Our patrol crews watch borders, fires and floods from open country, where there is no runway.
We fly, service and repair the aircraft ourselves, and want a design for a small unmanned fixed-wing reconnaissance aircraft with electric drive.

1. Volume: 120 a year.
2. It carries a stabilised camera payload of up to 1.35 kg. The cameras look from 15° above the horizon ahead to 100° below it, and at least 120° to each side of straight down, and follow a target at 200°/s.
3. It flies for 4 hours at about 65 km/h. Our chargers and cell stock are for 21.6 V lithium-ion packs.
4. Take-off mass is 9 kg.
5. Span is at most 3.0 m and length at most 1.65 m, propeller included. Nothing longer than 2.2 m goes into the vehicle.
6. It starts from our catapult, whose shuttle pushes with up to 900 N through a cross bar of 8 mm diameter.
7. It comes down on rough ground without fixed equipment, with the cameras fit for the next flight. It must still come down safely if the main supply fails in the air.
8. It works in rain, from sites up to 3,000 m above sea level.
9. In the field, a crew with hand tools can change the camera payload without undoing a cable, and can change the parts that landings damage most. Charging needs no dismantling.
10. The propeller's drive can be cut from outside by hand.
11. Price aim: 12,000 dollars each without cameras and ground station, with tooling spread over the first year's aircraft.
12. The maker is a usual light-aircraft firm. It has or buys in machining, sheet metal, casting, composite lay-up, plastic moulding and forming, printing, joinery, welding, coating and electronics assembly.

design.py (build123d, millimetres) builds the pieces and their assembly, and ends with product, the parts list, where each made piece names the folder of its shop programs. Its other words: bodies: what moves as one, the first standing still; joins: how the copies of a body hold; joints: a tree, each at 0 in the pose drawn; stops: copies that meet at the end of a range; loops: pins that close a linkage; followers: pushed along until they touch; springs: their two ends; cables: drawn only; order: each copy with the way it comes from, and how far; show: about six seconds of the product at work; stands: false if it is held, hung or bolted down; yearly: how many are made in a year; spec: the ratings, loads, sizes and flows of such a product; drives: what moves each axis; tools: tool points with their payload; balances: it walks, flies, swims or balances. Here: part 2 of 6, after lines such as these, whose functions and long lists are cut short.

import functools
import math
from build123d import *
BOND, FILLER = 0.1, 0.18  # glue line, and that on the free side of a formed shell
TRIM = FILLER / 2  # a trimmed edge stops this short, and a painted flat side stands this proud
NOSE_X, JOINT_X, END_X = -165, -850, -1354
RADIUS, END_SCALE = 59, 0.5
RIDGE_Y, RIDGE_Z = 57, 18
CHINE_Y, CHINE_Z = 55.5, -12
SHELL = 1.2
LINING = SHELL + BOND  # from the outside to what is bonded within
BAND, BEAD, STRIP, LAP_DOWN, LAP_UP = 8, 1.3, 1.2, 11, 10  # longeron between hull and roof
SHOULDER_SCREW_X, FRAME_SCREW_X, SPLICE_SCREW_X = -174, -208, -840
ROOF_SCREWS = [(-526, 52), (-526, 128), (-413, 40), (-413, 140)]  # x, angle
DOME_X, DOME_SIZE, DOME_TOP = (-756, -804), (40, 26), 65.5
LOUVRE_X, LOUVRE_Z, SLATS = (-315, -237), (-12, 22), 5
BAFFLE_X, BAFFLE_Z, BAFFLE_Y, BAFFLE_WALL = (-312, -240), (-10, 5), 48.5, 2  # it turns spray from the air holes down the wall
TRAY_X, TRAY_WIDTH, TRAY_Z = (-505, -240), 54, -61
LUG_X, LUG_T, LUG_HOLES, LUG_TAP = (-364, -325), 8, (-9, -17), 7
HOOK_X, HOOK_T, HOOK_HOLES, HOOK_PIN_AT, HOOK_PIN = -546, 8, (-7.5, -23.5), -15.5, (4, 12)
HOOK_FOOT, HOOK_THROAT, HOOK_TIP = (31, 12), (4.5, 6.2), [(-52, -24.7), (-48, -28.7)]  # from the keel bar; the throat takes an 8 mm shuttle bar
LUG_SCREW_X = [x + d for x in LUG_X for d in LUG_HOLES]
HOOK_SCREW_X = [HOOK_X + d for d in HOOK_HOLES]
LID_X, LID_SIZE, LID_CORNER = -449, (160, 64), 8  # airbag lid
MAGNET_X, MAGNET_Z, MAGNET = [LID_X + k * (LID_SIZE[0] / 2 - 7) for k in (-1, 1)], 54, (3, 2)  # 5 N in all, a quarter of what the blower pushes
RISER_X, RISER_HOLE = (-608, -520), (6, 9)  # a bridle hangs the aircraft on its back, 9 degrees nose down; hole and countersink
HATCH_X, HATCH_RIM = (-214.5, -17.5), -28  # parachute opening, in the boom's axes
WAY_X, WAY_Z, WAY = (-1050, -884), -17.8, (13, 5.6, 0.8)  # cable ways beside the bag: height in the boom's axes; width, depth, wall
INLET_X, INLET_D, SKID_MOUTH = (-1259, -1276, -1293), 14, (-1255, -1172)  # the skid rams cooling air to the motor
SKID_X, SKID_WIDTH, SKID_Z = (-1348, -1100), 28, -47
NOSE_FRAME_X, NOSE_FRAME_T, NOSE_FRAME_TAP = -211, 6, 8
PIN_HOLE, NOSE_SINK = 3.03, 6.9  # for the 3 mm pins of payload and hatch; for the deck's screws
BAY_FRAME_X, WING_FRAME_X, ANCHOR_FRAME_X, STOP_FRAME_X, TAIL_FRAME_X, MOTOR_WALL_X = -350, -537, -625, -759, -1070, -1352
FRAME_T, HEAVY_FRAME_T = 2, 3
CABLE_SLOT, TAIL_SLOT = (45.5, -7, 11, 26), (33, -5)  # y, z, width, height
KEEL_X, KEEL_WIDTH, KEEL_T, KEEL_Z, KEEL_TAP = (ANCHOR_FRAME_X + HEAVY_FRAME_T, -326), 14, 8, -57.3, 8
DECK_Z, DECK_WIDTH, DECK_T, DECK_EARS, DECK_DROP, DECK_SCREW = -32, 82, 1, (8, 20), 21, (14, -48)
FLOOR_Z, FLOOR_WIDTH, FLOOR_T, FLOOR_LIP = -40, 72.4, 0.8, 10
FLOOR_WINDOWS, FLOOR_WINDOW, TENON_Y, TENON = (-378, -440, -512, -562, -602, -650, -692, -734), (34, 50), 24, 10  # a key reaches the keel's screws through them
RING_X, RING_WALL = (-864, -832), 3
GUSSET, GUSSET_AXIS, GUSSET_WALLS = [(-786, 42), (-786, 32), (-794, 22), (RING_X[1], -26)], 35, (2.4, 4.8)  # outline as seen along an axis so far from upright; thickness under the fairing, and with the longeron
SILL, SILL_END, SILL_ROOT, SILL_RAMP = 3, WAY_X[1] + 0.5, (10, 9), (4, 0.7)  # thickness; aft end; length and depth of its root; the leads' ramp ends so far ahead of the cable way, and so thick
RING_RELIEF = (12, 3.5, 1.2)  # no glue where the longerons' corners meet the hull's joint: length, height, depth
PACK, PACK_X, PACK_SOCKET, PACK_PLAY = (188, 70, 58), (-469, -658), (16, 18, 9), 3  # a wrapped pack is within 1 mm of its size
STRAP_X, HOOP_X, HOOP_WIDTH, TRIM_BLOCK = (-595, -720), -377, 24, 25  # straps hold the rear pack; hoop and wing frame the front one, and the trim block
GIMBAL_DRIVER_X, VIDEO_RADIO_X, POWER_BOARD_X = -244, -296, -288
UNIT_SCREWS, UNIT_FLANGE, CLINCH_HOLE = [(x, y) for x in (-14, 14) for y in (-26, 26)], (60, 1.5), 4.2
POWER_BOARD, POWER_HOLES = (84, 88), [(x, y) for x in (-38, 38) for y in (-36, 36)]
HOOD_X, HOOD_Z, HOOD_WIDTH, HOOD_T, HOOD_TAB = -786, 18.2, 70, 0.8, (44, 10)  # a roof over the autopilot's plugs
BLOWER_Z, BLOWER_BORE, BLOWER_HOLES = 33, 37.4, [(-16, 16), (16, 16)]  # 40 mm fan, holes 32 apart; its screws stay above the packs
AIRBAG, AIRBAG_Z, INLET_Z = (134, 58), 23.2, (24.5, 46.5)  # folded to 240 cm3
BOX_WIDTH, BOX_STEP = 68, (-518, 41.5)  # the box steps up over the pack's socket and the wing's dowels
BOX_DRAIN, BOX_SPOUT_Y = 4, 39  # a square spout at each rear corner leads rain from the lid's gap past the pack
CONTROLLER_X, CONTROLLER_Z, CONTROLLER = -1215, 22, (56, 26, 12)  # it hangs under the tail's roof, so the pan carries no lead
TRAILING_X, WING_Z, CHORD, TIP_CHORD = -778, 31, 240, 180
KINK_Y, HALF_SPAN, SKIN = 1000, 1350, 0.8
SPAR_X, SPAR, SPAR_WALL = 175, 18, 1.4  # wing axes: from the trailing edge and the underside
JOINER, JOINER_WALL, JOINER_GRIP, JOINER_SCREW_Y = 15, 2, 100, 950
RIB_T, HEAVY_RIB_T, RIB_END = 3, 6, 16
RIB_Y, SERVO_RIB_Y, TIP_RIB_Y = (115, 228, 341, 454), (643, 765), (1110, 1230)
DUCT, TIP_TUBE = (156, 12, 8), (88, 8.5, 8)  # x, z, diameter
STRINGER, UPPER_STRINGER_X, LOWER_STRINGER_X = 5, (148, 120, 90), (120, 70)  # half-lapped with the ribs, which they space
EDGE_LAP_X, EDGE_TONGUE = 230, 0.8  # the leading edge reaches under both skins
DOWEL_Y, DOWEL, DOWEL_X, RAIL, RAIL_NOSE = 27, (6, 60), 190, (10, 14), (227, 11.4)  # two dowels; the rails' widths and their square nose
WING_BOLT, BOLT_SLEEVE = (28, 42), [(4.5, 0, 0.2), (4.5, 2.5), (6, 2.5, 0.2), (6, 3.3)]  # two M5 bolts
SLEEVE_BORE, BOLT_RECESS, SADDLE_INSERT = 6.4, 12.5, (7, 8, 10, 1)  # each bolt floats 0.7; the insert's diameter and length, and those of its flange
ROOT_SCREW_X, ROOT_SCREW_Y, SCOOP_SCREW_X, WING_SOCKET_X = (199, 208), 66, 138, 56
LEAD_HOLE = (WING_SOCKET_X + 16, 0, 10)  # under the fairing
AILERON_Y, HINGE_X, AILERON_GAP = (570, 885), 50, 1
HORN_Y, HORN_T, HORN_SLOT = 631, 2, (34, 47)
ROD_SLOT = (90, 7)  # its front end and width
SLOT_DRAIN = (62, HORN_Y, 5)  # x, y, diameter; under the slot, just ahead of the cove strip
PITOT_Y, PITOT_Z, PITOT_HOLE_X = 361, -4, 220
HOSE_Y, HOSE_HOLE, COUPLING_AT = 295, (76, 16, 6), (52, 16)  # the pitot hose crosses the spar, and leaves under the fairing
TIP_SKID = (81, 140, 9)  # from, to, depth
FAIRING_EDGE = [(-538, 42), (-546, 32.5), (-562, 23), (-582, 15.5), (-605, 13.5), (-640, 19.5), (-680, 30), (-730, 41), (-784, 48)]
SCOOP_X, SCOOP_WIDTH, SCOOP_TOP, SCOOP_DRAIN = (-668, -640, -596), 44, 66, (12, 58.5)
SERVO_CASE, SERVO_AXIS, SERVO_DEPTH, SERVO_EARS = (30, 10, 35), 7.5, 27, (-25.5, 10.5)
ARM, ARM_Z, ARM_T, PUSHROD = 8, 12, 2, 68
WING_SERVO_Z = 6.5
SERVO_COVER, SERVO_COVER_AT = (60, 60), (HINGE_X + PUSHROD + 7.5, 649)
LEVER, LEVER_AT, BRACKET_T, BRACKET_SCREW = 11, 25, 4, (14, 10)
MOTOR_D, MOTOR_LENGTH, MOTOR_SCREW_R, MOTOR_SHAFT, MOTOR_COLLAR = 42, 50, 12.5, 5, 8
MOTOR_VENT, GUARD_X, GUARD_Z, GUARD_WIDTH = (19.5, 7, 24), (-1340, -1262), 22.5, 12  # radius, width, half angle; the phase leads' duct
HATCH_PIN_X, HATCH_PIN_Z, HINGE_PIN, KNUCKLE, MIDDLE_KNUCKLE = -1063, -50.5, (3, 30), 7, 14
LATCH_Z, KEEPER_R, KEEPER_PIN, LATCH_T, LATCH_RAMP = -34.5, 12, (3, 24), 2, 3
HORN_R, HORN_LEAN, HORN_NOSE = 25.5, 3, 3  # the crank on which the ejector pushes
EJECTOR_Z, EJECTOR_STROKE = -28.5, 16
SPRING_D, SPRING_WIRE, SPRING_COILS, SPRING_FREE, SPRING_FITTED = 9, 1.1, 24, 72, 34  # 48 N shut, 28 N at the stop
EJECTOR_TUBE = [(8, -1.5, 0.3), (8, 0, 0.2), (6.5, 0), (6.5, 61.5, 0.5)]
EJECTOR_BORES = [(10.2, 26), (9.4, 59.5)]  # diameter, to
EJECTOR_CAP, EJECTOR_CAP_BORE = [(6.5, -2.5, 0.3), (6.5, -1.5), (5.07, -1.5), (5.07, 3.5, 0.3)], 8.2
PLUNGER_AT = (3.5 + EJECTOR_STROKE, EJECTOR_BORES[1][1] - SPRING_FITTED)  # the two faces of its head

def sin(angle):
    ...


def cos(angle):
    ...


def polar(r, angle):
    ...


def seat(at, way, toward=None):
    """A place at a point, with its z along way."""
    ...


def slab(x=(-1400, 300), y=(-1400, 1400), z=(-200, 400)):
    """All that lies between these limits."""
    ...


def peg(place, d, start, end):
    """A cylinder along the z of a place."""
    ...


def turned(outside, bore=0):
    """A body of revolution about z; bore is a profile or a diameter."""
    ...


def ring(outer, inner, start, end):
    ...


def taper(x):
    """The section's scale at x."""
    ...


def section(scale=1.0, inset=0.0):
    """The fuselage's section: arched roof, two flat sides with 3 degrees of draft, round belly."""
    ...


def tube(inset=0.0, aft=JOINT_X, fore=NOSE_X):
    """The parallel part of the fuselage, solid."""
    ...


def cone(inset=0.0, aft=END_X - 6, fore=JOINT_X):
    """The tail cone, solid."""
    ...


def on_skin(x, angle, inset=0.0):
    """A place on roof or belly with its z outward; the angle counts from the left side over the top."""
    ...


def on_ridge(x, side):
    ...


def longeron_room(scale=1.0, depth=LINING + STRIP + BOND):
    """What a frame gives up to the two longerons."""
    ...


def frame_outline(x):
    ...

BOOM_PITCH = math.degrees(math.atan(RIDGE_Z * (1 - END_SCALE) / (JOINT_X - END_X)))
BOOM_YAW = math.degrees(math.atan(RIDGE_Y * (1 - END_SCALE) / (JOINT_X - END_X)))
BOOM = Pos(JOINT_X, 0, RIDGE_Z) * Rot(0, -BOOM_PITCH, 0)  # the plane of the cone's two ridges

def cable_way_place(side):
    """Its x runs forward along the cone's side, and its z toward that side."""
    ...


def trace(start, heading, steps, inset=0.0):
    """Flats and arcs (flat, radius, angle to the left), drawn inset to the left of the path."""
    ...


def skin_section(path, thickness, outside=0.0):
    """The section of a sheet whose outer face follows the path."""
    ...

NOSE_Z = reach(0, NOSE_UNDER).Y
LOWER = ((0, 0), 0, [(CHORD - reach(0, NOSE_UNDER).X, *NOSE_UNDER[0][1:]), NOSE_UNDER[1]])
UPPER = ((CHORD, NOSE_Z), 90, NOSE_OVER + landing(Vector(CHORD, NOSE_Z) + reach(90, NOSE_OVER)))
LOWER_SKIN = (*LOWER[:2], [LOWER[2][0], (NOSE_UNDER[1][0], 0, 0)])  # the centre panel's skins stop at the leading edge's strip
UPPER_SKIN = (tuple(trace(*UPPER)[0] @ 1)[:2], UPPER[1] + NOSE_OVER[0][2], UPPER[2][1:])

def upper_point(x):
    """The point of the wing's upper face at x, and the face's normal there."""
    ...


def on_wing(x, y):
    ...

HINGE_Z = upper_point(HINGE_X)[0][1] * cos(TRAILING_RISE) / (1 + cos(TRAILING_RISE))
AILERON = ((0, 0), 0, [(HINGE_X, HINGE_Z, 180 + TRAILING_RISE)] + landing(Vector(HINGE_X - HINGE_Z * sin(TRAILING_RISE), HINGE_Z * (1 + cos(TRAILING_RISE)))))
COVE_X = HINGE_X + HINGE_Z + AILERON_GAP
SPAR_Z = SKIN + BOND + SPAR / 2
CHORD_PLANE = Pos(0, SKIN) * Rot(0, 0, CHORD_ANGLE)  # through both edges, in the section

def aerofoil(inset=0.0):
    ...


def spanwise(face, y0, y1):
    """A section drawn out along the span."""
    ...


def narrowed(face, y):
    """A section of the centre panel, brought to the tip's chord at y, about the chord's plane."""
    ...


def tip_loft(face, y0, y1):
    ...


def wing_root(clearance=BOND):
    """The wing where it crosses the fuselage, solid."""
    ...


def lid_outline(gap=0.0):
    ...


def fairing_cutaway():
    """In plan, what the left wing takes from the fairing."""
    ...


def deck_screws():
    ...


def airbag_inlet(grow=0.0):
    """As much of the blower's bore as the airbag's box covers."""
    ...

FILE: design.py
def make_tail_frame():
    with BuildPart() as frame:
        with BuildSketch():
            add(frame_outline(TAIL_FRAME_X))
            with Locations(TAIL_SLOT, (-TAIL_SLOT[0], TAIL_SLOT[1])):
                SlotOverall(CABLE_SLOT[3], CABLE_SLOT[2], rotation=90, mode=Mode.SUBTRACT)
            with Locations((0, 27)):
                SlotOverall(44, 20, mode=Mode.SUBTRACT)
            with Locations((0, -6)):
                SlotOverall(42, 18, mode=Mode.SUBTRACT)
            with Locations((0, EJECTOR_Z)):
                Circle(EJECTOR_TUBE[-1][0] + BOND, mode=Mode.SUBTRACT)
            with Locations(*((side * BRACKET_SCREW[0], BRACKET_SCREW[1]) for side in (1, -1))):
                Circle(1.7, mode=Mode.SUBTRACT)
        extrude(amount=FRAME_T)
    return frame.part


def motor_vents(*angles):
    """The cooling air leaves by these, through the motor's base and its wall."""
    r, width, half = MOTOR_VENT
    with BuildSketch() as sketch:
        for angle in angles:
            SlotArc(Edge.make_circle(r, start_angle=-half, end_angle=half), width, rotation=angle)
    return sketch.sketch


def make_motor_wall():
    with BuildPart() as wall:
        with BuildSketch():
            add(frame_outline(MOTOR_WALL_X))
            Circle(5, mode=Mode.SUBTRACT)
            with PolarLocations(MOTOR_SCREW_R, 4, 45):
                Circle(2.25, mode=Mode.SUBTRACT)
            add(motor_vents(0, 180, 270), mode=Mode.SUBTRACT)
        extrude(amount=HEAVY_FRAME_T)
    return wall.part


def splice_inserts():
    """The top one holds the fairing, the two at the sides the longerons."""
    return [on_skin(SPLICE_SCREW_X, 90, LINING + 0.1), *(on_ridge(SPLICE_SCREW_X, side) * Pos(0, 0, -3.4) for side in (1, -1))]


LATCH = seat((RING_X[0], 0, LATCH_Z), (-1, 0, 0), (0, 0, -1))
LATCH_SERVO = LATCH * Rot(0, 0, 90)


def servo_window(depth):
    """The opening for a servo's case and the holes for its two screws."""
    length, width, _ = SERVO_CASE
    return [slab((SERVO_AXIS - length - 0.25, SERVO_AXIS + 0.25), (-width / 2 - 0.25, width / 2 + 0.25), (-depth, 1)),
            *(peg(Pos(x, 0, 0), 2.3, -depth, 1) for x in SERVO_EARS)]


def ring_gusset():
    """On the left, ahead of the ring; its tip passes under the wing as that slides back."""
    thin, thick = GUSSET_WALLS
    with BuildPart() as gusset:
        with BuildSketch(Plane.YZ.offset(RING_X[1])):
            add(section(1, LINING))
            add(section(1, LINING + thin), mode=Mode.SUBTRACT)
            with BuildSketch():
                add(section(1, LINING))
                add(section(1, LINING + thick), mode=Mode.SUBTRACT)
                with Locations((0, WING_Z + RING_WALL)):
                    Rectangle(130, 60, align=(Align.CENTER, Align.MIN), mode=Mode.SUBTRACT)
            with Locations((0, RIDGE_Z - LAP_DOWN)):
                Rectangle(RADIUS, RADIUS, align=Align.MIN, mode=Mode.INTERSECT)
            add(longeron_room(), mode=Mode.SUBTRACT)
        extrude(amount=GUSSET[0][0] - RING_X[1])
        with BuildSketch(Plane.XY.rotated((-GUSSET_AXIS, 0, 0))):
            Polygon((RING_X[1], GUSSET[0][1]), *GUSSET[::-1], align=None)
        extrude(amount=2 * RADIUS, both=True, mode=Mode.INTERSECT)
    return gusset.part


def ring_sill():
    """On the left, behind the ring, along the hatch's rim; a ramp takes the leads down into the cable way."""
    (root, depth), (clear, toe), mouth = SILL_ROOT, SILL_RAMP, WAY_X[1] - WAY_X[0]
    wall, end, top, rim = RING_X[0] - JOINT_X, WAY_X[1] - JOINT_X, -LAP_DOWN - 0.5, HATCH_RIM + 0.5
    with BuildPart() as sill:
        add(cone(LINING, SILL_END))
        add(cone(LINING + SILL, SILL_END), mode=Mode.SUBTRACT)
        with BuildSketch(Plane(BOOM * Plane.XZ.location)):
            Polygon((1, top), (end - 1, top), (end - 1, rim), (wall - root, rim), (wall, rim - depth), (1, rim - depth), align=None)
        extrude(amount=-RADIUS, mode=Mode.INTERSECT)
        with BuildSketch(Plane(cable_way_place(1) * Plane.XZ.location).offset(-WAY[0] / 2)):
            Polygon((0, 1), (0, -WAY[1]), (mouth + wall - end, -WAY[1]), (mouth + wall - end, -SILL - BOND), (mouth + clear, -toe), (mouth + clear, 1), align=None)
        extrude(amount=WAY[0] + 1, mode=Mode.SUBTRACT)
    return sill.part


def make_splice_ring():
    aft, fore = RING_X
    length, height, depth = RING_RELIEF
    with BuildPart() as splice:
        add(tube(LINING, JOINT_X, fore))
        add(cone(LINING, aft))
        with BuildSketch(Plane.YZ.offset(aft + RING_WALL)):
            add(section(taper(aft), LINING + 1.6))
            with Locations((-RIDGE_Y, RIDGE_Z), (RIDGE_Y, RIDGE_Z)):
                RectangleRounded(28, 29, 3, mode=Mode.SUBTRACT)
            with Locations((0, RADIUS)):
                RectangleRounded(10, 20, 2, mode=Mode.SUBTRACT)
        extrude(amount=fore - aft, mode=Mode.SUBTRACT)
        extrude(Plane.YZ.offset(JOINT_X) * longeron_room(), amount=fore - JOINT_X, dir=(1, 0, 0), mode=Mode.SUBTRACT)
        room = Plane.YZ.offset(JOINT_X) * longeron_room(1, LINING + STRIP + 1)
        for face in room.faces():
            side = math.copysign(1, face.center().Y)
            extrude(face, amount=40, dir=(-1, -side * sin(BOOM_YAW), -sin(BOOM_PITCH)), mode=Mode.SUBTRACT)
        with BuildSketch(Plane.YZ.offset(aft)):
            with Locations((-CABLE_SLOT[0], CABLE_SLOT[1]), (CABLE_SLOT[0], CABLE_SLOT[1])):
                SlotOverall(20, CABLE_SLOT[2], rotation=90)
            with Locations((0, 11)):
                RectangleRounded(66, 60, 20)
        extrude(amount=RING_WALL, mode=Mode.SUBTRACT)
        for arm in (ring_gusset(), ring_sill()):
            add([arm, arm.mirror(Plane.XZ)])
        relief = slab((JOINT_X - length / 2, JOINT_X + length / 2), z=(RIDGE_Z - LAP_DOWN - height, RIDGE_Z - LAP_DOWN))
        add(relief - tube(LINING + depth) - cone(LINING + depth), mode=Mode.SUBTRACT)
        add([LATCH_SERVO * tool for tool in servo_window(RING_WALL)], mode=Mode.SUBTRACT)
        add([peg(place, 4 + BOND / 2, -7, 3) for place in splice_inserts()], mode=Mode.SUBTRACT)
    return splice.part


KEEL_END, KEEL_EYES = seat((KEEL_X[0], 0, KEEL_T / 2), (-1, 0, 0)), [seat((x, 0, 0), (0, 0, -1)) for x in RISER_X]
KEEL_HOLES = [*((x, 3.4) for x in LUG_SCREW_X), *((x, 4.3) for x in HOOK_SCREW_X)]
HOOK_PIN_HOLE = HOOK_PIN[0] + 0.02


def make_keel_bar():
    """Carries the launch lugs and the hook; the legs of the parachute's bridle are knotted above its eyes."""
    aft, fore = KEEL_X
    with BuildPart() as bar:
        with BuildSketch() as sketch:
            with Locations((aft, 0)):
                Rectangle(fore - aft, KEEL_WIDTH, align=(Align.MIN, Align.CENTER))
            fillet(sketch.vertices().group_by(Axis.X)[-1], 5)
            for x, d in (*KEEL_HOLES, (HOOK_X + HOOK_PIN_AT, HOOK_PIN_HOLE)):
                with Locations((x, 0)):
                    Circle(d / 2, mode=Mode.SUBTRACT)
        extrude(amount=KEEL_T)
        with Locations(*KEEL_EYES):
            CounterSinkHole(*(d / 2 for d in RISER_HOLE), counter_sink_angle=90)
        add(peg(KEEL_END, 4, -KEEL_TAP, 1), mode=Mode.SUBTRACT)
    return bar.part


def make_launch_lug():
    with BuildPart() as lug:
        with BuildSketch() as sketch:
            Polygon((0, 0), (-22, 0), (-32, -32), (-16, -32), align=None)
            fillet(sketch.vertices().filter_by(lambda v: v.Y < 0), 1.2)
        extrude(amount=LUG_T)
        add([peg(seat((x, 0, LUG_T / 2), (0, 1, 0)), 3, -LUG_TAP, 1) for x in LUG_HOLES], mode=Mode.SUBTRACT)
    return lug.part


def make_launch_hook():
    """Its foot seats on the keel bar; the shuttle pushes square on the foot's back, so it doesn't pry the prong."""
    (length, depth), (radius, low) = HOOK_FOOT, HOOK_THROAT
    with BuildPart() as hook:
        with BuildSketch() as sketch:
            Polygon((0, 0), (-length, 0), (-length, -low - radius), (-length - 2 * radius, -low - radius), *HOOK_TIP, (7 - length, -depth), (-2.5, -depth), (0, -depth / 2), align=None)
            fillet(sketch.vertices().filter_by(lambda v: v.Y < 0 and abs(v.X + length) > 1), 1.2)
            fillet(sketch.vertices().filter_by(lambda v: v.Y < 0 and abs(v.X + length) < 0.1), radius)
        extrude(amount=HOOK_T)
        add([peg(seat((x, 0, HOOK_T / 2), (0, 1, 0)), d, -depth - 3, 1) for x, d in (*((x, 4) for x in HOOK_HOLES), (HOOK_PIN_AT, HOOK_PIN_HOLE))], mode=Mode.SUBTRACT)
    return hook.part


def make_belly_tray():
    """The shoe on which the aircraft lies in the launcher."""
    length = TRAY_X[1] - TRAY_X[0]
    with BuildPart() as tray:
        with BuildSketch(Plane.XY.offset(TRAY_Z)):
            with Locations((sum(TRAY_X) / 2, 0)):
                RectangleRounded(length, TRAY_WIDTH, 20)
        extrude(amount=7.2)
        chamfer(tray.edges().group_by(Axis.Z)[0], 1)
        with BuildSketch(Plane.XY.offset(TRAY_Z + 1.5)):
            with Locations(*((sum(TRAY_X) / 2, side * 15) for side in (1, -1))):
                SlotOverall(length - 30, 12)
        extrude(amount=14, mode=Mode.SUBTRACT)
        add(tube(-FILLER), mode=Mode.SUBTRACT)
        add([peg(on_skin(x, 270), 3.4, -3, 5) for x in LUG_SCREW_X], mode=Mode.SUBTRACT)
    return tray.part


def make_louvre():
    """Five slats that shed rain, about the ridge of the left side."""
    (aft, fore), (low, high) = LOUVRE_X, LOUVRE_Z
    pitch = (high - low) / SLATS
    lean = (RIDGE_Y - CHINE_Y) / (RIDGE_Z - CHINE_Z)
    with BuildPart() as louvre:
        with BuildSketch(Plane.YZ.offset(aft)):
            for k in range(SLATS):
                z = low + k * pitch
                y = CHINE_Y + lean * (z - CHINE_Z)
                Polygon((y - 4, z + 2), (y + 3.6, z + 0.6), (y + 3.6, z + 2), (y + 2.4, z + pitch - 1.2), (y - 4, z + pitch - 0.4), align=None)
        extrude(amount=fore - aft)
        for x in (aft, fore - 2):
            with BuildSketch(Plane.YZ.offset(x)):
                Polygon((50, low), (CHINE_Y + 3.8, low), (RIDGE_Y + 3.8, high - 3), (RIDGE_Y + 1, high), (50, high), align=None)
            extrude(amount=2)
        add(tube(-FILLER), mode=Mode.SUBTRACT)
        add(peg(seat((0, RIDGE_Y - 0.5, RIDGE_Z), (1, 0, 0)), 2 * (BEAD + BOND), aft - 1, fore + 1), mode=Mode.SUBTRACT)
    return louvre.part


def make_vent_baffle():  # inside the left side, open only below
    (aft, fore), (low, high) = BAFFLE_X, BAFFLE_Z
    with BuildPart() as baffle:
        add(slab((aft - 4, fore + 4), (BAFFLE_Y, 60), (low, high + 1.5)))
        add(tube(LINING + 1), mode=Mode.SUBTRACT)
        add(slab(BAFFLE_X, (BAFFLE_Y, 60), BAFFLE_Z))
        add(tube(LINING), mode=Mode.INTERSECT)
        add(slab((aft + BAFFLE_WALL, fore - BAFFLE_WALL), (BAFFLE_Y + BAFFLE_WALL, 60), (low - 1, high - BAFFLE_WALL)), mode=Mode.SUBTRACT)
    return baffle.part


def make_drip_hood():  # sheds what runs off the wing's trailing edge, past the autopilot's plugs
    fore, bend, (width, height) = STOP_FRAME_X - BOND, 2 * HOOD_T, HOOD_TAB
    with BuildPart() as hood:
        path = ((fore, HOOD_Z - height), 90, [(height - bend, bend, 90), (1, 0, 0)])
        add(spanwise(skin_section(path, HOOD_T), -width / 2, width / 2))
        add(slab((HOOD_X, fore - bend - 1), (-HOOD_WIDTH / 2, HOOD_WIDTH / 2), (HOOD_Z - HOOD_T, HOOD_Z)))
    return hood.part


def make_tail_skid():
    aft, fore = SKID_X
    with BuildPart() as skid:
        with BuildSketch(Plane.XZ):
            with BuildLine():
                keel = ThreePointArc((aft, SKID_Z + 5), (-1260, SKID_Z + 0.3), (-1200, SKID_Z))
                Polyline(keel @ 1, (fore, SKID_Z), (fore, -20), (aft, -20), keel @ 0)
            make_face()
        extrude(amount=SKID_WIDTH / 2, both=True)
        with BuildSketch(Plane.XY.offset(-60)):
            with Locations((fore, 0)):
                SlotOverall(400, SKID_WIDTH, align=(Align.MAX, Align.CENTER))
        extrude(amount=50, mode=Mode.INTERSECT)
        lip, ramp = SKID_MOUTH
        with BuildSketch(Plane.XZ):
            Polygon((aft - 1, SKID_Z + 7), (lip - 5, SKID_Z + 2.3), (lip, SKID_Z + 1.2), (lip, SKID_Z - 1), (ramp, SKID_Z - 1), (ramp + 2, -20), (aft - 1, -20), align=None)
            with Locations((INLET_X[-1] - INLET_D / 2 - 2, 0)):  # a wall turns the air up into the pan
                Rectangle(2, 100, mode=Mode.SUBTRACT)
        extrude(amount=SKID_WIDTH / 2 - 2.5, both=True, mode=Mode.SUBTRACT)
        add(cone(-FILLER), mode=Mode.SUBTRACT)
    return skid.part


def make_tail_spine():
    with BuildPart() as spine:
        with BuildSketch(Plane.XZ):
            Polygon((-1352, 20), (-1262, 20), (-1262, 36.5), (-1275, 38), (-1352, 34.5), align=None)
        extrude(amount=6, both=True)
        fillet(spine.edges().filter_by(lambda e: e.center().Z > 35 and abs(e.center().Y) > 5), 1.5)
        add(cone(-FILLER), mode=Mode.SUBTRACT)
    return spine.part


def make_lead_guard():  # keeps the phase leads off the motor's bell
    half = GUARD_WIDTH / 2
    with BuildPart() as guard:
        add(slab(GUARD_X, (-half - 6, half + 6), (GUARD_Z, 50)))
        add(cone(LINING + 1.5), mode=Mode.SUBTRACT)
        add(slab(GUARD_X, (-half - 2, half + 2), (GUARD_Z, 50)))
        add(cone(LINING), mode=Mode.INTERSECT)
        add(slab(y=(-half, half), z=(GUARD_Z + 1, 50)), mode=Mode.SUBTRACT)
    return guard.part


def wing_saddle(side):
    """The rail on which the wing lies, over the longeron. Its front lug butts the wing frame, and the pair is bonded in a jig that stands for the wing."""
    fore, aft, top = TRAILING_X + CHORD, FAIRING_EDGE[-1][0] + 0.3, RIDGE_Z + LAP_UP + BOND
    bolt = Pos(TRAILING_X + WING_BOLT[0], WING_BOLT[1], WING_Z)
    with BuildPart() as rail:
        add(tube(0, aft, fore))
        add(slab(y=(42, 70), z=(RIDGE_Z + BAND / 2, WING_Z + NOSE_Z - 1)), mode=Mode.INTERSECT)
        add(tube(SHELL) & slab(y=(46.5, 70), z=(0, top)), mode=Mode.SUBTRACT)
        add(slab(x=(aft, TRAILING_X)) - Solid.extrude(Pos(0.3, 0.3, 0) * fairing_cutaway(), (0, 0, RADIUS)), mode=Mode.SUBTRACT)
        add(peg(bolt, 12, -11, 0))
        add(wing_root(0), mode=Mode.SUBTRACT)
        add(slab(x=(aft, TRAILING_X + 200), z=(WING_Z, 60)), mode=Mode.SUBTRACT)
        add(slab((fore - 1, WING_FRAME_X - BOND), (42, 46), (RIDGE_Z + BAND / 2, WING_Z - 1)))
        add([peg(bolt, SADDLE_INSERT[0] + BOND / 2, -12, 1), peg(bolt, SADDLE_INSERT[2] + BOND, -SADDLE_INSERT[3], 1)], mode=Mode.SUBTRACT)
        if side < 0:
            mirror(about=Plane.XZ, mode=Mode.REPLACE)
    return rail.part


def make_left_saddle():
    return wing_saddle(1)


def make_right_saddle():
    return wing_saddle(-1)

def make_air_scoop():
    """A hood on the fairing, with the rear length of the roof's spine. The fairing is shut beneath it, and rain runs out at its back."""
    aft, lip, fore = SCOOP_X
    nose, screw_x = TRAILING_X + CHORD - 0.3, TRAILING_X + SCOOP_SCREW_X
    with BuildPart() as scoop:
        with BuildSketch(Plane.XZ):
            Polygon((aft, 48), (fore, 48), (fore, 58), (lip, SCOOP_TOP), (lip - 8, SCOOP_TOP), (aft, 60.5), align=None)
        extrude(amount=SCOOP_WIDTH / 2, both=True)
        with BuildSketch(Plane.XZ):
            Polygon((aft + 4, 40), (fore + 1, 40), (fore + 1, 70), (lip, 70), (lip, SCOOP_TOP - 1.5), (lip - 8, SCOOP_TOP - 1.5), (aft + 4, 60), align=None)
        extrude(amount=SCOOP_WIDTH / 2 - 3, both=True, mode=Mode.SUBTRACT)
        add([slab((aft - 1, aft + 5), (side * SCOOP_DRAIN[0], side * (SCOOP_WIDTH / 2 - 3)), (40, SCOOP_DRAIN[1])) for side in (1, -1)], mode=Mode.SUBTRACT)
        add(slab((fore - 6, fore), (-SCOOP_WIDTH / 2, SCOOP_WIDTH / 2), (48, 60.5)) & tube(-1.4))
        with BuildSketch(Plane.XZ):
            Polygon((fore - 6, 55), (nose, 55), (nose, 65), (-574, 66.5), (-580, 62), (fore - 6, 61), align=None)
        extrude(amount=5, both=True)
        add([peg(Pos(screw_x, side * DOWEL_Y, 0), 11, 48, 57) for side in (1, -1)])
        add(wing_root(0), mode=Mode.SUBTRACT)
        add(tube(-FILLER), mode=Mode.SUBTRACT)
        add([peg(Pos(screw_x, side * DOWEL_Y, 0), d, low, 70) for side in (1, -1) for d, low in ((3.4, 40), (6.2, 57))], mode=Mode.SUBTRACT)
        add([peg(seat((x, 0, 63), (0, 1, 0)), 3.5, -6, 6) for x in (-569, -561, -553)], mode=Mode.SUBTRACT)
    return scoop.part


def make_aerial_dome():
    length, width = DOME_SIZE
    with BuildPart() as dome:
        with BuildSketch(Plane.XY.offset(55)):
            RectangleRounded(length, width, 11)
        extrude(amount=DOME_TOP - 55)
        fillet(dome.edges().group_by(Axis.Z)[-1], 4.5)
        with BuildSketch(Plane.XY.offset(55)):
            RectangleRounded(length - 12, width - 8, 3)
        extrude(amount=DOME_TOP - 57, mode=Mode.SUBTRACT)
        add(tube(-FILLER, -50, 50), mode=Mode.SUBTRACT)
    return dome.part


def make_airbag_lid():
    """Flush in the roof, with the front length of the spine and its fin."""
    with BuildPart() as lid:
        extrude(lid_outline(0.3), amount=RADIUS + 5)
        add(tube(), mode=Mode.INTERSECT)
        add(tube(SHELL), mode=Mode.SUBTRACT)
        add([peg(Pos(x, 0, 0), 7, MAGNET_Z, 58.5) for x in MAGNET_X])
        with BuildPart(mode=Mode.PRIVATE) as cover:
            with BuildSketch(Plane.XZ):
                Polygon((-537.5, 55), (-470, 55), (-470, 63), (-492, 65), (-537.5, 64), align=None)
            extrude(amount=5, both=True)
            with BuildSketch(Plane.XZ) as fin:
                Polygon((-492, 55), (-426, 55), (-427, 70), (-457, 80), (-490, 66), align=None)
                fillet(fin.vertices().filter_by(lambda v: v.Y > 68), 3)
            extrude(amount=2, both=True)
            add(tube(-FILLER) - Solid.extrude(lid_outline(0.3), (0, 0, 70)), mode=Mode.SUBTRACT)
            add(tube(SHELL), mode=Mode.SUBTRACT)
        add(cover.part)
        add([peg(Pos(x, 0, MAGNET_Z), MAGNET[0] + BOND, -1, MAGNET[1]) for x in MAGNET_X], mode=Mode.SUBTRACT)
    return lid.part


def make_airbag_box():  # the bag's mouth is bonded to its spigot
    aft, fore, mouth = WING_FRAME_X + HEAVY_FRAME_T + BOND, BAY_FRAME_X - BOND, LID_X + AIRBAG[0] / 2 + BOND
    screws, half, (step, shelf) = [on_skin(*at, LINING) for at in ROOF_SCREWS], BOX_WIDTH / 2, BOX_STEP
    with BuildPart() as box:
        add([slab((step, fore), (-half, half), (AIRBAG_Z - SHELL, 60)), slab((aft, step), (-half, half), (shelf, 60))])
        add(slab((step, step + BOX_DRAIN + 2 * SHELL), (-BOX_SPOUT_Y, BOX_SPOUT_Y), (AIRBAG_Z - SHELL, AIRBAG_Z + BOX_DRAIN + SHELL)))
        add(slab((step + SHELL, step + SHELL + BOX_DRAIN), z=(AIRBAG_Z, AIRBAG_Z + BOX_DRAIN)), mode=Mode.SUBTRACT)
        add([room & tube(LINING + 1.5) for room in (slab((step + SHELL, fore - 1.5), (SHELL - half, half - SHELL), (AIRBAG_Z, 60)),
                                                   slab((aft + 1.5, fore - 1.5), (SHELL - half, half - SHELL), (shelf + SHELL, 60)))], mode=Mode.SUBTRACT)
        add([peg(place, 8, -8, 1) for place in screws])
        add([slab((x - 2, x + 2), (side * half, side * 42), (29, 60)) for (x, _), side in zip(ROOF_SCREWS[2:], (1, -1))])
        add(tube(LINING), mode=Mode.INTERSECT)
        extrude(Pos(0, 0, 40) * lid_outline(2.5), amount=30, mode=Mode.SUBTRACT)
        add(slab((aft, MAGNET_X[0] + 5), (-5, 5), (49.5, MAGNET_Z)))
        add(slab((MAGNET_X[1] - 5, fore), (-5, 5), (49.5, MAGNET_Z)))
        add([peg(Pos(x, 0, MAGNET_Z), d, low, 6) for x in MAGNET_X for d, low in ((MAGNET[0] + BOND, -MAGNET[1]), (8, 0))], mode=Mode.SUBTRACT)
        extrude(Plane.YZ.offset(mouth) * airbag_inlet(1.5), amount=fore - mouth, dir=(1, 0, 0))
        extrude(Plane.YZ.offset(mouth) * airbag_inlet(), amount=fore - mouth, dir=(1, 0, 0), mode=Mode.SUBTRACT)
        add([peg(place, 3.55, -6, 1) for place in screws], mode=Mode.SUBTRACT)
        add([peg(seat((fore, y, BLOWER_Z + z), (1, 0, 0)), 4, -0.7, 1) for y, z in BLOWER_HOLES], mode=Mode.SUBTRACT)  # room for the screws' tips
    return box.part


def channel(width, height, thickness, radius):
    """A U-section, open toward +y, with its outer bottom on the x axis."""
    straight = height - radius - thickness
    path = ((-width / 2, height), 270, [(straight, radius + thickness, 90), (width - 2 * (radius + thickness), radius + thickness, 90), (straight, 0, 0)])
    return skin_section(path, thickness)


DECK_X = (BAY_FRAME_X + HEAVY_FRAME_T, NOSE_FRAME_X)
DECK_SPACERS = [(POWER_BOARD_X + x, y) for x, y in POWER_HOLES]
DECK_NUTS = [(at + x, y) for at in (GIMBAL_DRIVER_X, VIDEO_RADIO_X) for x, y in UNIT_SCREWS]


def deck_plan(past=0.0):
    """The deck from above: each end narrows to two ears, and a key reaches the front lug's screws between the rear ones."""
    (aft, fore), (inner, outer) = DECK_X, DECK_EARS
    half = [(KEEL_X[1] - 3, inner), (aft - past, inner), (aft - past, outer), (aft + 4, outer), (aft + 12, DECK_WIDTH / 2),
            (fore - 12, DECK_WIDTH / 2), (fore - 4, outer), (fore + past, outer), (fore + past, inner), (fore - 4, inner)]
    with BuildSketch() as sketch:
        Polygon(*[(x, -y) for x, y in half], *half[::-1], align=None)
        with Locations(*DECK_SPACERS):
            Circle(1.7, mode=Mode.SUBTRACT)
        with Locations(*DECK_NUTS):
            Circle(CLINCH_HOLE / 2, mode=Mode.SUBTRACT)
    return sketch.face()


def make_equipment_deck():
    aft, fore = DECK_X
    with BuildPart() as deck:
        add(Pos((aft + fore) / 2, 0, DECK_Z) * Rot(180, 0, 0) * spanwise(channel(fore - aft, DECK_DROP, DECK_T, DECK_T), -50, 50))
        extrude(Pos(0, 0, -60) * deck_plan(1), amount=40, mode=Mode.INTERSECT)
        add([peg(seat((0, y, z), (1, 0, 0)), CLINCH_HOLE, aft - 1, fore + 1) for y, z in deck_screws()], mode=Mode.SUBTRACT)
    return deck.part


FLOOR_X = (STOP_FRAME_X + FRAME_T + BOND, BAY_FRAME_X - BOND)


def floor_windows():
    """With the slots that place wing frame and anchor frame."""
    with BuildSketch() as sketch:
        with Locations(*((x, 0) for x in FLOOR_WINDOWS)):
            RectangleRounded(*FLOOR_WINDOW, 8)
        with Locations(*((x + HEAVY_FRAME_T / 2, side * TENON_Y) for x in (WING_FRAME_X, ANCHOR_FRAME_X) for side in (1, -1))):
            Rectangle(HEAVY_FRAME_T + 2 * BOND, TENON + 2 * BOND)
    return sketch.sketch


def floor_tenons():
    with BuildSketch() as sketch:
        with Locations(*((STOP_FRAME_X, side * TENON_Y) for side in (1, -1))):
            Rectangle(BAY_FRAME_X + FRAME_T - STOP_FRAME_X, TENON, align=(Align.MIN, Align.CENTER))
        chamfer(sketch.vertices(), 0.6)
    return sketch.sketch


def make_battery_floor():
    with BuildPart() as floor:
        with BuildSketch(Plane.YZ.offset(FLOOR_X[0])):
            add(Pos(0, FLOOR_Z - FLOOR_T) * channel(FLOOR_WIDTH + 2 * FLOOR_T, FLOOR_LIP, FLOOR_T, FLOOR_T))
        extrude(amount=FLOOR_X[1] - FLOOR_X[0], dir=(1, 0, 0))
        extrude(Pos(0, 0, FLOOR_Z) * floor_tenons(), amount=-FLOOR_T)
        extrude(floor_windows(), amount=-50, mode=Mode.SUBTRACT)
    return floor.part


HOOP = (FLOOR_WIDTH + 4 * FLOOR_T + 2 * BOND, PACK[2] + PACK_PLAY)  # over its legs; its height
HOOP_INSIDE = HOOP[0] / 2 - FLOOR_T


def make_pack_hoop():  # bonded to the floor's lips
    with BuildPart() as hoop:
        with BuildSketch(Plane.YZ):
            add(Rot(0, 0, 180) * channel(*HOOP, FLOOR_T, FLOOR_T))
        extrude(amount=HOOP_WIDTH / 2, both=True)
    return hoop.part


def make_trim_block():  # it fills the hoop, and gives as it passes the pads
    with BuildPart() as block:
        with BuildSketch():
            RectangleRounded(FLOOR_WIDTH - 0.2, HOOP[1] - 0.2, 3, align=(Align.CENTER, Align.MIN))
            with Locations((0, PACK[2] / 2)):
                Circle(11, mode=Mode.SUBTRACT)  # a finger draws it out
        extrude(amount=TRIM_BLOCK)
    return block.part


def make_controller_cradle():
    half = CONTROLLER[1] / 2 + 2
    with BuildPart() as cradle:
        add(slab((CONTROLLER_X - 27, CONTROLLER_X + 27), (-half, half), (CONTROLLER_Z, CONTROLLER_Z + 2.4)))
        add(slab((CONTROLLER_X - 27, CONTROLLER_X + 27), (-1.8, 1.8), (CONTROLLER_Z, 50)))
        add([slab((CONTROLLER_X + x - 1.8, CONTROLLER_X + x + 1.8), (-half, half), (CONTROLLER_Z, 50)) for x in (-20, 20)])
        add(cone(LINING), mode=Mode.INTERSECT)
    return cradle.part


HATCH_PIN = seat((HATCH_PIN_X, 0, HATCH_PIN_Z), (0, 1, 0))


def hinge_half(way, knuckles, others):
    """A pad on the belly, forward or aft of the pin, with its knuckles and room for those of the other half."""
    x, half = HATCH_PIN_X, HINGE_PIN[1] / 2
    with BuildPart() as leaf:
        add(slab((x + way, x + way * 28), (-half, half), (HATCH_PIN_Z + 0.6, -40)))
        add([peg(HATCH_PIN, KNUCKLE + 1, start - 0.2, end + 0.2) for start, end in others], mode=Mode.SUBTRACT)
        add([peg(HATCH_PIN, KNUCKLE, *ends) for ends in knuckles])
        add(cone(-FILLER), mode=Mode.SUBTRACT)
        add(peg(HATCH_PIN, PIN_HOLE, -half - 1, half + 1), mode=Mode.SUBTRACT)
    return leaf.part


MIDDLE_KNUCKLES = [(-MIDDLE_KNUCKLE / 2, MIDDLE_KNUCKLE / 2)]
OUTER_KNUCKLES = [sorted((side * (MIDDLE_KNUCKLE / 2 + 0.2), side * HINGE_PIN[1] / 2)) for side in (1, -1)]


def make_hinge_bracket():
    return hinge_half(-1, MIDDLE_KNUCKLES, OUTER_KNUCKLES)


def make_hinge_leaf():
    return hinge_half(1, OUTER_KNUCKLES, MIDDLE_KNUCKLES)


HORN_AT = (HATCH_PIN_X + HORN_R * sin(HORN_LEAN), HATCH_PIN_Z + HORN_R * cos(HORN_LEAN))
HORN_PAD = (HATCH_PIN_X + 6, HATCH_PIN_X + 44)


def make_hatch_horn():
    (x, z), (aft, fore) = HORN_AT, HORN_PAD
    with BuildPart() as horn:
        with BuildSketch(Plane.XZ):
            with Locations(HORN_AT):
                Circle(HORN_NOSE)
            under, over = polar(HORN_NOSE, 225), polar(HORN_NOSE, 60)
            Polygon((x + under[0], z + under[1]), (x + under[0] + 25, z + under[1] - 25), (fore, -50), (fore, -45), (x + over[0], z + over[1]), align=None)
        extrude(amount=3, both=True)
        add(slab(HORN_PAD, (-11, 11), (-60, -43)) - cone(LINING + 2))
        add(cone(LINING), mode=Mode.INTERSECT)
    return horn.part


EJECTOR = seat((TAIL_FRAME_X + FRAME_T, 0, EJECTOR_Z), (-1, 0, 0))
PLUNGER = [(4, round(TAIL_FRAME_X + FRAME_T - HORN_AT[0] + HORN_NOSE, 2), 0.3), (4, PLUNGER_AT[0]), (5, PLUNGER_AT[0], 0.2), (5, PLUNGER_AT[1], 0.2), (3.2, PLUNGER_AT[1]), (3.2, PLUNGER_AT[1] + 5, 0.6)]


def make_ejector_tube():
    with BuildPart() as barrel:
        add(turned(EJECTOR_TUBE))
        add([peg(Pos(), d, EJECTOR_TUBE[0][1], end) for d, end in EJECTOR_BORES], mode=Mode.SUBTRACT)
    return barrel.part


def make_ejector_cap():
    return turned(EJECTOR_CAP, EJECTOR_CAP_BORE)


def make_plunger():
    return turned(PLUNGER)


def make_ejector_spring():
    return ring(SPRING_D, SPRING_D - 2 * SPRING_WIRE, 0, SPRING_FITTED)


LATCH_AT = ARM_Z + ARM_T / 2  # the hook lies on the servo's disc
KEEPER_FACE = RING_X[0] - LATCH_AT - LATCH_T - 3
KEEPER = seat((KEEPER_FACE - KEEPER_PIN[1] / 2, 0, LATCH_Z - KEEPER_R), (1, 0, 0))


def make_hatch_keeper():
    with BuildPart() as keeper:
        add(slab((KEEPER_FACE - KEEPER_PIN[1] / 2, KEEPER_FACE), (-5, 5), (-60, LATCH_Z - KEEPER_R + 4)))
        add(slab((KEEPER_FACE - 14, KEEPER_FACE), (-14, 14), (-60, -51.5)))
        add(cone(LINING), mode=Mode.INTERSECT)
        add(peg(KEEPER, KEEPER_PIN[0] + 0.05, -1, KEEPER_PIN[1]), mode=Mode.SUBTRACT)
    return keeper.part


def make_latch_guide():  # a fork that takes the hook's side thrust on the keeper's pin
    top, slot = LATCH_Z - KEEPER_R + 3, KEEPER_PIN[0] / 2 + 0.25
    with BuildPart() as guide:
        add(slab((RING_X[0] - LATCH_AT + 1.5, RING_X[0] - BOND), (-6, 6), (top - 9.5, top)))
        add(slab((RING_X[0] - 2.5, RING_X[0] - BOND), (-12, 12), (top - 9.5, top)))
        with BuildSketch(Plane.YZ.offset(RING_X[0] - 4)):
            half = [(slot, top), (slot, top - 6), (slot + 2.5, top - 9.5)]
            Polygon(*((-y, z) for y, z in half), *half[::-1], align=None)
        extrude(amount=-LATCH_AT, mode=Mode.SUBTRACT)
    return guide.part


def make_latch_hook():  # its ramp draws the hatch in, and its last 8 degrees are concentric
    inner, outer, tip = KEEPER_R + 1.5, KEEPER_R + 5.5, KEEPER_R + 1.5 + LATCH_RAMP
    with BuildPart() as hook:
        with BuildSketch() as sketch:
            with BuildLine():
                ThreePointArc(polar(inner, 50), polar(inner, 20), polar(inner, -8))
                ThreePointArc(polar(inner, -8), polar(inner + 0.4 * LATCH_RAMP, -27), polar(tip, -45))
                Line(polar(tip, -45), polar(tip + 2, -45))
                ThreePointArc(polar(tip + 2, -45), polar(outer, 0), polar(outer, 50))
                Line(polar(outer, 50), polar(inner, 50))
            make_face()
            fillet(sketch.vertices().sort_by(Axis.Y)[:2], 0.8)
            Circle(9)
            with Locations(polar(11, 50)):
                SlotOverall(14, 5, rotation=50)
            Circle(2.5, mode=Mode.SUBTRACT)
            with Locations((0, 6), (0, -6)):
                Circle(1.1, mode=Mode.SUBTRACT)
        extrude(amount=LATCH_T)
    return hook.part


# ---------------------------------------------------------------- wing pieces

def aileron_bays():
    return [slab(x=(-1, COVE_X), y=(side * (AILERON_Y[0] - AILERON_GAP), side * (AILERON_Y[1] + AILERON_GAP))) for side in (1, -1)]


NOSE_HALF = DOWEL_Y + RAIL[1] / 2 + BOND  # the wing block takes the nose this far out
UPPER_HOLES = [*((x, side * y, d) for x, y, d in ((*WING_BOLT, BOLT_RECESS), (SCOOP_SCREW_X, DOWEL_Y, 3.6), *((x, ROOT_SCREW_Y, 2.5) for x in ROOT_SCREW_X)) for side in (1, -1)), LEAD_HOLE, HOSE_HOLE]
LOWER_HOLES = [*((x, side * y, d) for x, y, d in ((*WING_BOLT, 2 * BOLT_SLEEVE[0][0] + 0.2), (SPAR_X, JOINER_SCREW_Y, 3.4), SLOT_DRAIN) for side in (1, -1)), (PITOT_HOLE_X, PITOT_Y, 6)]


def servo_openings():
    with BuildSketch() as sketch:
        with Locations(*((SERVO_COVER_AT[0], side * SERVO_COVER_AT[1]) for side in (1, -1))):
            RectangleRounded(SERVO_COVER[0] - 12, SERVO_COVER[1] - 12, 4)
    return sketch.sketch


def make_upper_skin():
    with BuildPart() as skin:
        add(spanwise(skin_section(UPPER_SKIN, SKIN), -KINK_Y, KINK_Y))
        add(aileron_bays(), mode=Mode.SUBTRACT)
        add([slab(x=(0, ROD_SLOT[0]), y=(side * HORN_Y - ROD_SLOT[1] / 2, side * HORN_Y + ROD_SLOT[1] / 2)) for side in (1, -1)], mode=Mode.SUBTRACT)
        add([peg(on_wing(x, y), d, -2, 1) for x, y, d in UPPER_HOLES], mode=Mode.SUBTRACT)
    return skin.part


def make_lower_skin():
    with BuildPart() as skin:
        add(spanwise(skin_section(LOWER_SKIN, SKIN), -KINK_Y, KINK_Y))
        add(aileron_bays(), mode=Mode.SUBTRACT)
        add(slab((RAIL_NOSE[0] - BOND, CHORD), (-NOSE_HALF, NOSE_HALF)), mode=Mode.SUBTRACT)
        add([peg(Pos(x, y, 0), d, -1, 1.5) for x, y, d in LOWER_HOLES], mode=Mode.SUBTRACT)
        extrude(servo_openings(), amount=SKIN, mode=Mode.SUBTRACT)
    return skin.part


def edge_room(lap=0.0):
    """The wing's nose as far in as the back of the leading edge's strip."""
    with BuildSketch() as sketch:
        add(aerofoil())
        add(aerofoil(SKIN + BOND + EDGE_TONGUE + lap), mode=Mode.SUBTRACT)
        with Locations((EDGE_LAP_X - lap, 0)):
            Rectangle(20, 60, align=(Align.MIN, Align.CENTER), mode=Mode.INTERSECT)
    return sketch.face()


def make_leading_edge():
    """An extruded strip, rebated for both skins."""
    with BuildPart() as edge:
        with BuildSketch(Plane.YZ) as section:
            add(edge_room())
            add([skin_section(path, SKIN + BOND, 0.5) for path in (LOWER_SKIN, UPPER_SKIN)], mode=Mode.SUBTRACT)
            chamfer(section.vertices().sort_by(Axis.Y)[-1], 0.4)
        extrude(amount=KINK_Y - NOSE_HALF)
    return edge.part


def make_servo_cover():
    with BuildPart() as cover:
        with BuildSketch():
            RectangleRounded(*SERVO_COVER, 6)
        extrude(amount=SKIN)
    return cover.part


def box_tube(size, wall, y0, y1):
    with BuildPart() as bar:
        with BuildSketch(Plane.XZ.offset(-y1)):
            Rectangle(size, size)
            Rectangle(size - 2 * wall, size - 2 * wall, mode=Mode.SUBTRACT)
        extrude(amount=y1 - y0)
    return bar.part


SPAR_END = KINK_Y - HEAVY_RIB_T - BOND
JOINER_Y = (KINK_Y - JOINER_GRIP, TIP_RIB_Y[0] + RIB_T + 2)


def make_spar():
    with BuildPart() as spar:
        add(box_tube(SPAR, SPAR_WALL, -SPAR_END, SPAR_END))
        add([peg(Pos(0, side * JOINER_SCREW_Y, 0), 3.4, -SPAR, SPAR) for side in (1, -1)], mode=Mode.SUBTRACT)
    return spar.part


def make_tip_joiner():
    with BuildPart() as joiner:
        add(box_tube(JOINER, JOINER_WALL, *(y - JOINER_SCREW_Y for y in JOINER_Y)))
        Hole(1.5)
    return joiner.part


TIP_TUBE_Y = (KINK_Y - 25, HALF_SPAN - RIB_T - BOND)


def make_tip_tube():
    return ring(TIP_TUBE[2], TIP_TUBE[2] - 2, 0, TIP_TUBE_Y[1] - TIP_TUBE_Y[0])


HINGE_RIB_Y = (AILERON_Y[0] - AILERON_GAP - RIB_T, AILERON_Y[1] + AILERON_GAP)
LAP = STRINGER / 2 + BOND


def stringer_places():
    """The spar's cap, then the upper and the lower stringers: x along the span, y from the skin inward."""
    upper = [on_wing(x, 0) * seat((RIB_T / 2, 0, -SKIN - BOND), (-1, 0, 0), (0, 1, 0)) for x in (SPAR_X, *UPPER_STRINGER_X)]
    return upper + [seat((x - RIB_T / 2, 0, SKIN + BOND), (1, 0, 0), (0, 1, 0)) for x in LOWER_STRINGER_X]


def laps(count=None):
    """What ribs and wing block give up to the first so many of these."""
    return [place * slab((-100, 100), (-1, LAP), (-BOND, RIB_T + BOND)) for place in stringer_places()[:count]]


def comb(half, ribs, gaps=()):
    """A strip with a notch for each rail and rib (from, thickness), and further gaps (middle, width, depth)."""
    notches = [(side * (y + t / 2), t + 2 * BOND, LAP) for y, t in ((DOWEL_Y - RAIL[0] / 2, RAIL[0]), *ribs) for side in (1, -1)]
    with BuildPart() as strip:
        with BuildSketch():
            Rectangle(2 * half, STRINGER, align=(Align.CENTER, Align.MIN))
            for middle, width, depth in (*notches, *gaps):
                with Locations((middle, STRINGER)):
                    Rectangle(width, 2 * depth, mode=Mode.SUBTRACT)
        extrude(amount=RIB_T)
    return strip.part


def make_stringer():
    return comb(AILERON_Y[0] + 3, [(y, RIB_T) for y in (*RIB_Y, HINGE_RIB_Y[0])])


def make_spar_cap():  # bonds the upper skin to the spar
    return comb(SPAR_END, [*((y, RIB_T) for y in RIB_Y + HINGE_RIB_Y), *((y, HEAVY_RIB_T) for y in SERVO_RIB_Y)],
                [(HOSE_Y, 24, 3), *((side * JOINER_SCREW_Y, 6, 1.5) for side in (1, -1))])


def rib(outline, thickness, spar=0.0, holes=(), windows=(), notches=()):
    """A rib with a notch from below for a square tube, round holes, lightening slots (x, z, length, height) and further notches."""
    with BuildPart() as plate:
        with BuildSketch():
            add(outline)
            for notch in notches:
                add(notch, mode=Mode.SUBTRACT)
            if spar:
                with Locations((SPAR_X, SPAR_Z + spar / 2 + BOND)):
                    Rectangle(spar + 2 * BOND, 30, align=(Align.CENTER, Align.MAX), mode=Mode.SUBTRACT)
            for x, z, d in holes:
                with Locations((x, z)):
                    Circle(d / 2, mode=Mode.SUBTRACT)
            for x, z, length, height in windows:
                with Locations((x, z)):
                    SlotOverall(length, height, mode=Mode.SUBTRACT)
        extrude(amount=thickness)
    return plate.part


TUBE_HOLE = (*TIP_TUBE[:2], TIP_TUBE[2] + 2 * BOND)
HINGE_HOLE = (HINGE_X, HINGE_Z, 2.1)


def rib_notches(count=None):
    return [edge_room(BOND), *(Plane.XZ.location.inverse() * (lap & Face.make_rect(600, 100, Plane.XZ)) for lap in laps(count))]


def make_wing_rib():
    return rib(aerofoil(SKIN + BOND), RIB_T, SPAR, [DUCT, HINGE_HOLE], [(205, 11, 30, 11), (125, 11, 40, 9)], rib_notches())


def make_servo_rib():
    with BuildPart() as plate:
        add(rib(aerofoil(SKIN + BOND), HEAVY_RIB_T, SPAR, [DUCT], [(205, 11, 30, 11)], rib_notches(1)))
        add(slab(x=(0, COVE_X + RIB_T + BOND)), mode=Mode.SUBTRACT)
        servo = Pos(HINGE_X + PUSHROD, WING_SERVO_Z, HEAVY_RIB_T) * Rot(0, 0, 180)
        window, *holes = servo_window(HEAVY_RIB_T)
        add([servo * window, Pos(0, -5, 0) * servo * window, *(servo * hole for hole in holes)], mode=Mode.SUBTRACT)
    return plate.part


def tip_section(y, inset=SKIN + BOND):
    return CHORD_PLANE * narrowed(aerofoil(inset), y)


def make_joint_rib():
    return rib(aerofoil(SKIN + BOND) & tip_section(KINK_Y + HEAVY_RIB_T + 0.3), HEAVY_RIB_T, JOINER, [TUBE_HOLE], notches=rib_notches(0))


def make_inner_tip_rib():
    return rib(tip_section(TIP_RIB_Y[0] + RIB_T), RIB_T, JOINER, [TUBE_HOLE], [(133, 11.5, 44, 11)])


def make_outer_tip_rib():
    return rib(tip_section(TIP_RIB_Y[1] + RIB_T), RIB_T, 0, [TUBE_HOLE], [(145, 11.5, 64, 12)])


def make_tip_plate():
    """Closes the tip, and reaches below it as a skid."""
    aft, fore, depth = TIP_SKID
    with BuildPart() as plate:
        with BuildSketch():
            add(tip_section(HALF_SPAN - RIB_T, 0))
            with BuildLine():
                skid = ThreePointArc((aft, 1), ((aft + fore) / 2 + 6, -depth), (fore, 1))
                Line(skid @ 1, skid @ 0)
            make_face()
        extrude(amount=RIB_T)
    return plate.part


TIP_SKIN_Y = (KINK_Y + 0.2, HALF_SPAN - RIB_T - BOND)


def tip_skin(path, side):
    with BuildPart() as skin:
        add(tip_loft(skin_section(path, SKIN), *(side * y for y in TIP_SKIN_Y)))
        add(slab(z=(TRIM, 50) if path is UPPER else (-50, -TRIM)), mode=Mode.INTERSECT)
    return skin.part


def tip_core(path, side):
    """What a tip's skin is formed over: its inside, carried on 4 past the chord's plane with draft."""
    edges = trace(*path, SKIN)
    drop = Vector(0, -4 if path is UPPER else 4)
    first, last = edges[0] @ 0, edges[-1] @ 1
    flare = Vector(math.copysign(0.6, first.X - last.X), 0)
    foot = [last, last + drop - flare, first + drop + flare, first]
    return tip_loft(Face(Wire([*edges, *(Edge.make_line(a, b) for a, b in zip(foot, foot[1:]))])), side * (KINK_Y - 8), side * (HALF_SPAN + 8))


def make_left_tip_upper():
    return tip_skin(UPPER, 1)


def make_right_tip_upper():
    return tip_skin(UPPER, -1)


def make_left_tip_lower():
    return tip_skin(LOWER, 1)


def make_right_tip_lower():
    return tip_skin(LOWER, -1)


COVE_HEIGHT = upper_point(COVE_X)[0][1] - 2 * (SKIN + BOND)
COVE_LENGTH = AILERON_Y[1] - AILERON_Y[0] + 2 * (AILERON_GAP - BOND)


def make_cove_strip():
    with BuildPart() as strip:
        Box(COVE_LENGTH, COVE_HEIGHT, RIB_T, align=(Align.CENTER, Align.MIN, Align.MIN))
    return strip.part


WING_BOLT_SEAT = BOLT_SLEEVE[-1][1]


def make_bolt_sleeve():  # the bolt clamps metal, not the printed block
    return turned(BOLT_SLEEVE, SLEEVE_BORE)


def make_wing_block():  # takes dowels, bolts and the fairing's screws
    nose, rear = NOSE_HALF - BOND, LOWER_STRINGER_X[-1] - 5
    with BuildPart() as block:
        with BuildSketch():
            for start, width in ((RIB_END, RAIL[0]), (SPAR_X + SPAR / 2, RAIL[1])):
                with Locations(*((start, side * DOWEL_Y) for side in (1, -1))):
                    Rectangle(CHORD, width, align=(Align.MIN, Align.CENTER))
            with Locations((ROOT_SCREW_X[0], 0)):
                Rectangle(8, 2 * ROOT_SCREW_Y + 8)
            with Locations(*((ROOT_SCREW_X[1] + 4, side * ROOT_SCREW_Y) for side in (1, -1))):
                Rectangle(12, 8, align=(Align.MAX, Align.CENTER))
            half = [(RIB_END, WING_BOLT[1] + 10), (WING_BOLT[0] + 13, WING_BOLT[1] + 10), (rear, DOWEL_Y + 5), (rear, DOWEL_Y - 5), (WING_SOCKET_X, 10)]
            Polygon(*((x, -y) for x, y in half), *half[::-1], align=None)
        extrude(amount=30)
        add(spanwise(aerofoil(SKIN + BOND), -80, 80), mode=Mode.INTERSECT)
        with BuildSketch(Plane.XY.offset(SKIN + BOND)):
            with Locations((RAIL_NOSE[0], 0)):
                Rectangle(CHORD - RAIL_NOSE[0], 2 * nose, align=(Align.MIN, Align.CENTER))
                Rectangle(2 * (CHORD - RAIL_NOSE[0] - 3), 2 * (nose - RAIL[1]), mode=Mode.SUBTRACT)
        extrude(amount=RAIL_NOSE[1] - SKIN - BOND)
        add(slab(x=(SPAR_X - SPAR / 2 - BOND, SPAR_X + SPAR / 2 + BOND), z=(-1, SPAR_Z + SPAR / 2 + BOND)), mode=Mode.SUBTRACT)
        add(laps(), mode=Mode.SUBTRACT)
        with BuildSketch(Plane.XZ):
            with Locations(DUCT[:2]):
                Circle(DUCT[2] / 2)
        extrude(amount=40, both=True, mode=Mode.SUBTRACT)
        for side in (1, -1):
            add(peg(seat((0, side * DOWEL_Y, NOSE_Z), (1, 0, 0)), DOWEL[0] + BOND, DOWEL_X, CHORD + 1), mode=Mode.SUBTRACT)
            add([peg(Pos(WING_BOLT[0], side * WING_BOLT[1], 0), d, low, 10) for d, low in ((2 * BOLT_SLEEVE[0][0] + BOND, 0), (BOLT_RECESS, BOLT_SLEEVE[1][1]))], mode=Mode.SUBTRACT)
            add(peg(Pos(SCOOP_SCREW_X, side * DOWEL_Y, 0), 4, 13, 30), mode=Mode.SUBTRACT)
            add([peg(on_wing(x, side * ROOT_SCREW_Y), 1.7, -9, 0) for x in ROOT_SCREW_X], mode=Mode.SUBTRACT)
    return block.part


AILERON_SPAN = AILERON_Y[1] - AILERON_Y[0]

def aileron_skin(side):
    with BuildPart() as skin:
        add(spanwise(skin_section(AILERON, SKIN), 0, side * AILERON_SPAN))
        y = side * (HORN_Y - AILERON_Y[0])
        add(slab(HORN_SLOT, (y - HORN_T / 2 - BOND, y + HORN_T / 2 + BOND), (3, 20)), mode=Mode.SUBTRACT)
    return skin.part


def make_left_aileron():
    return aileron_skin(1)
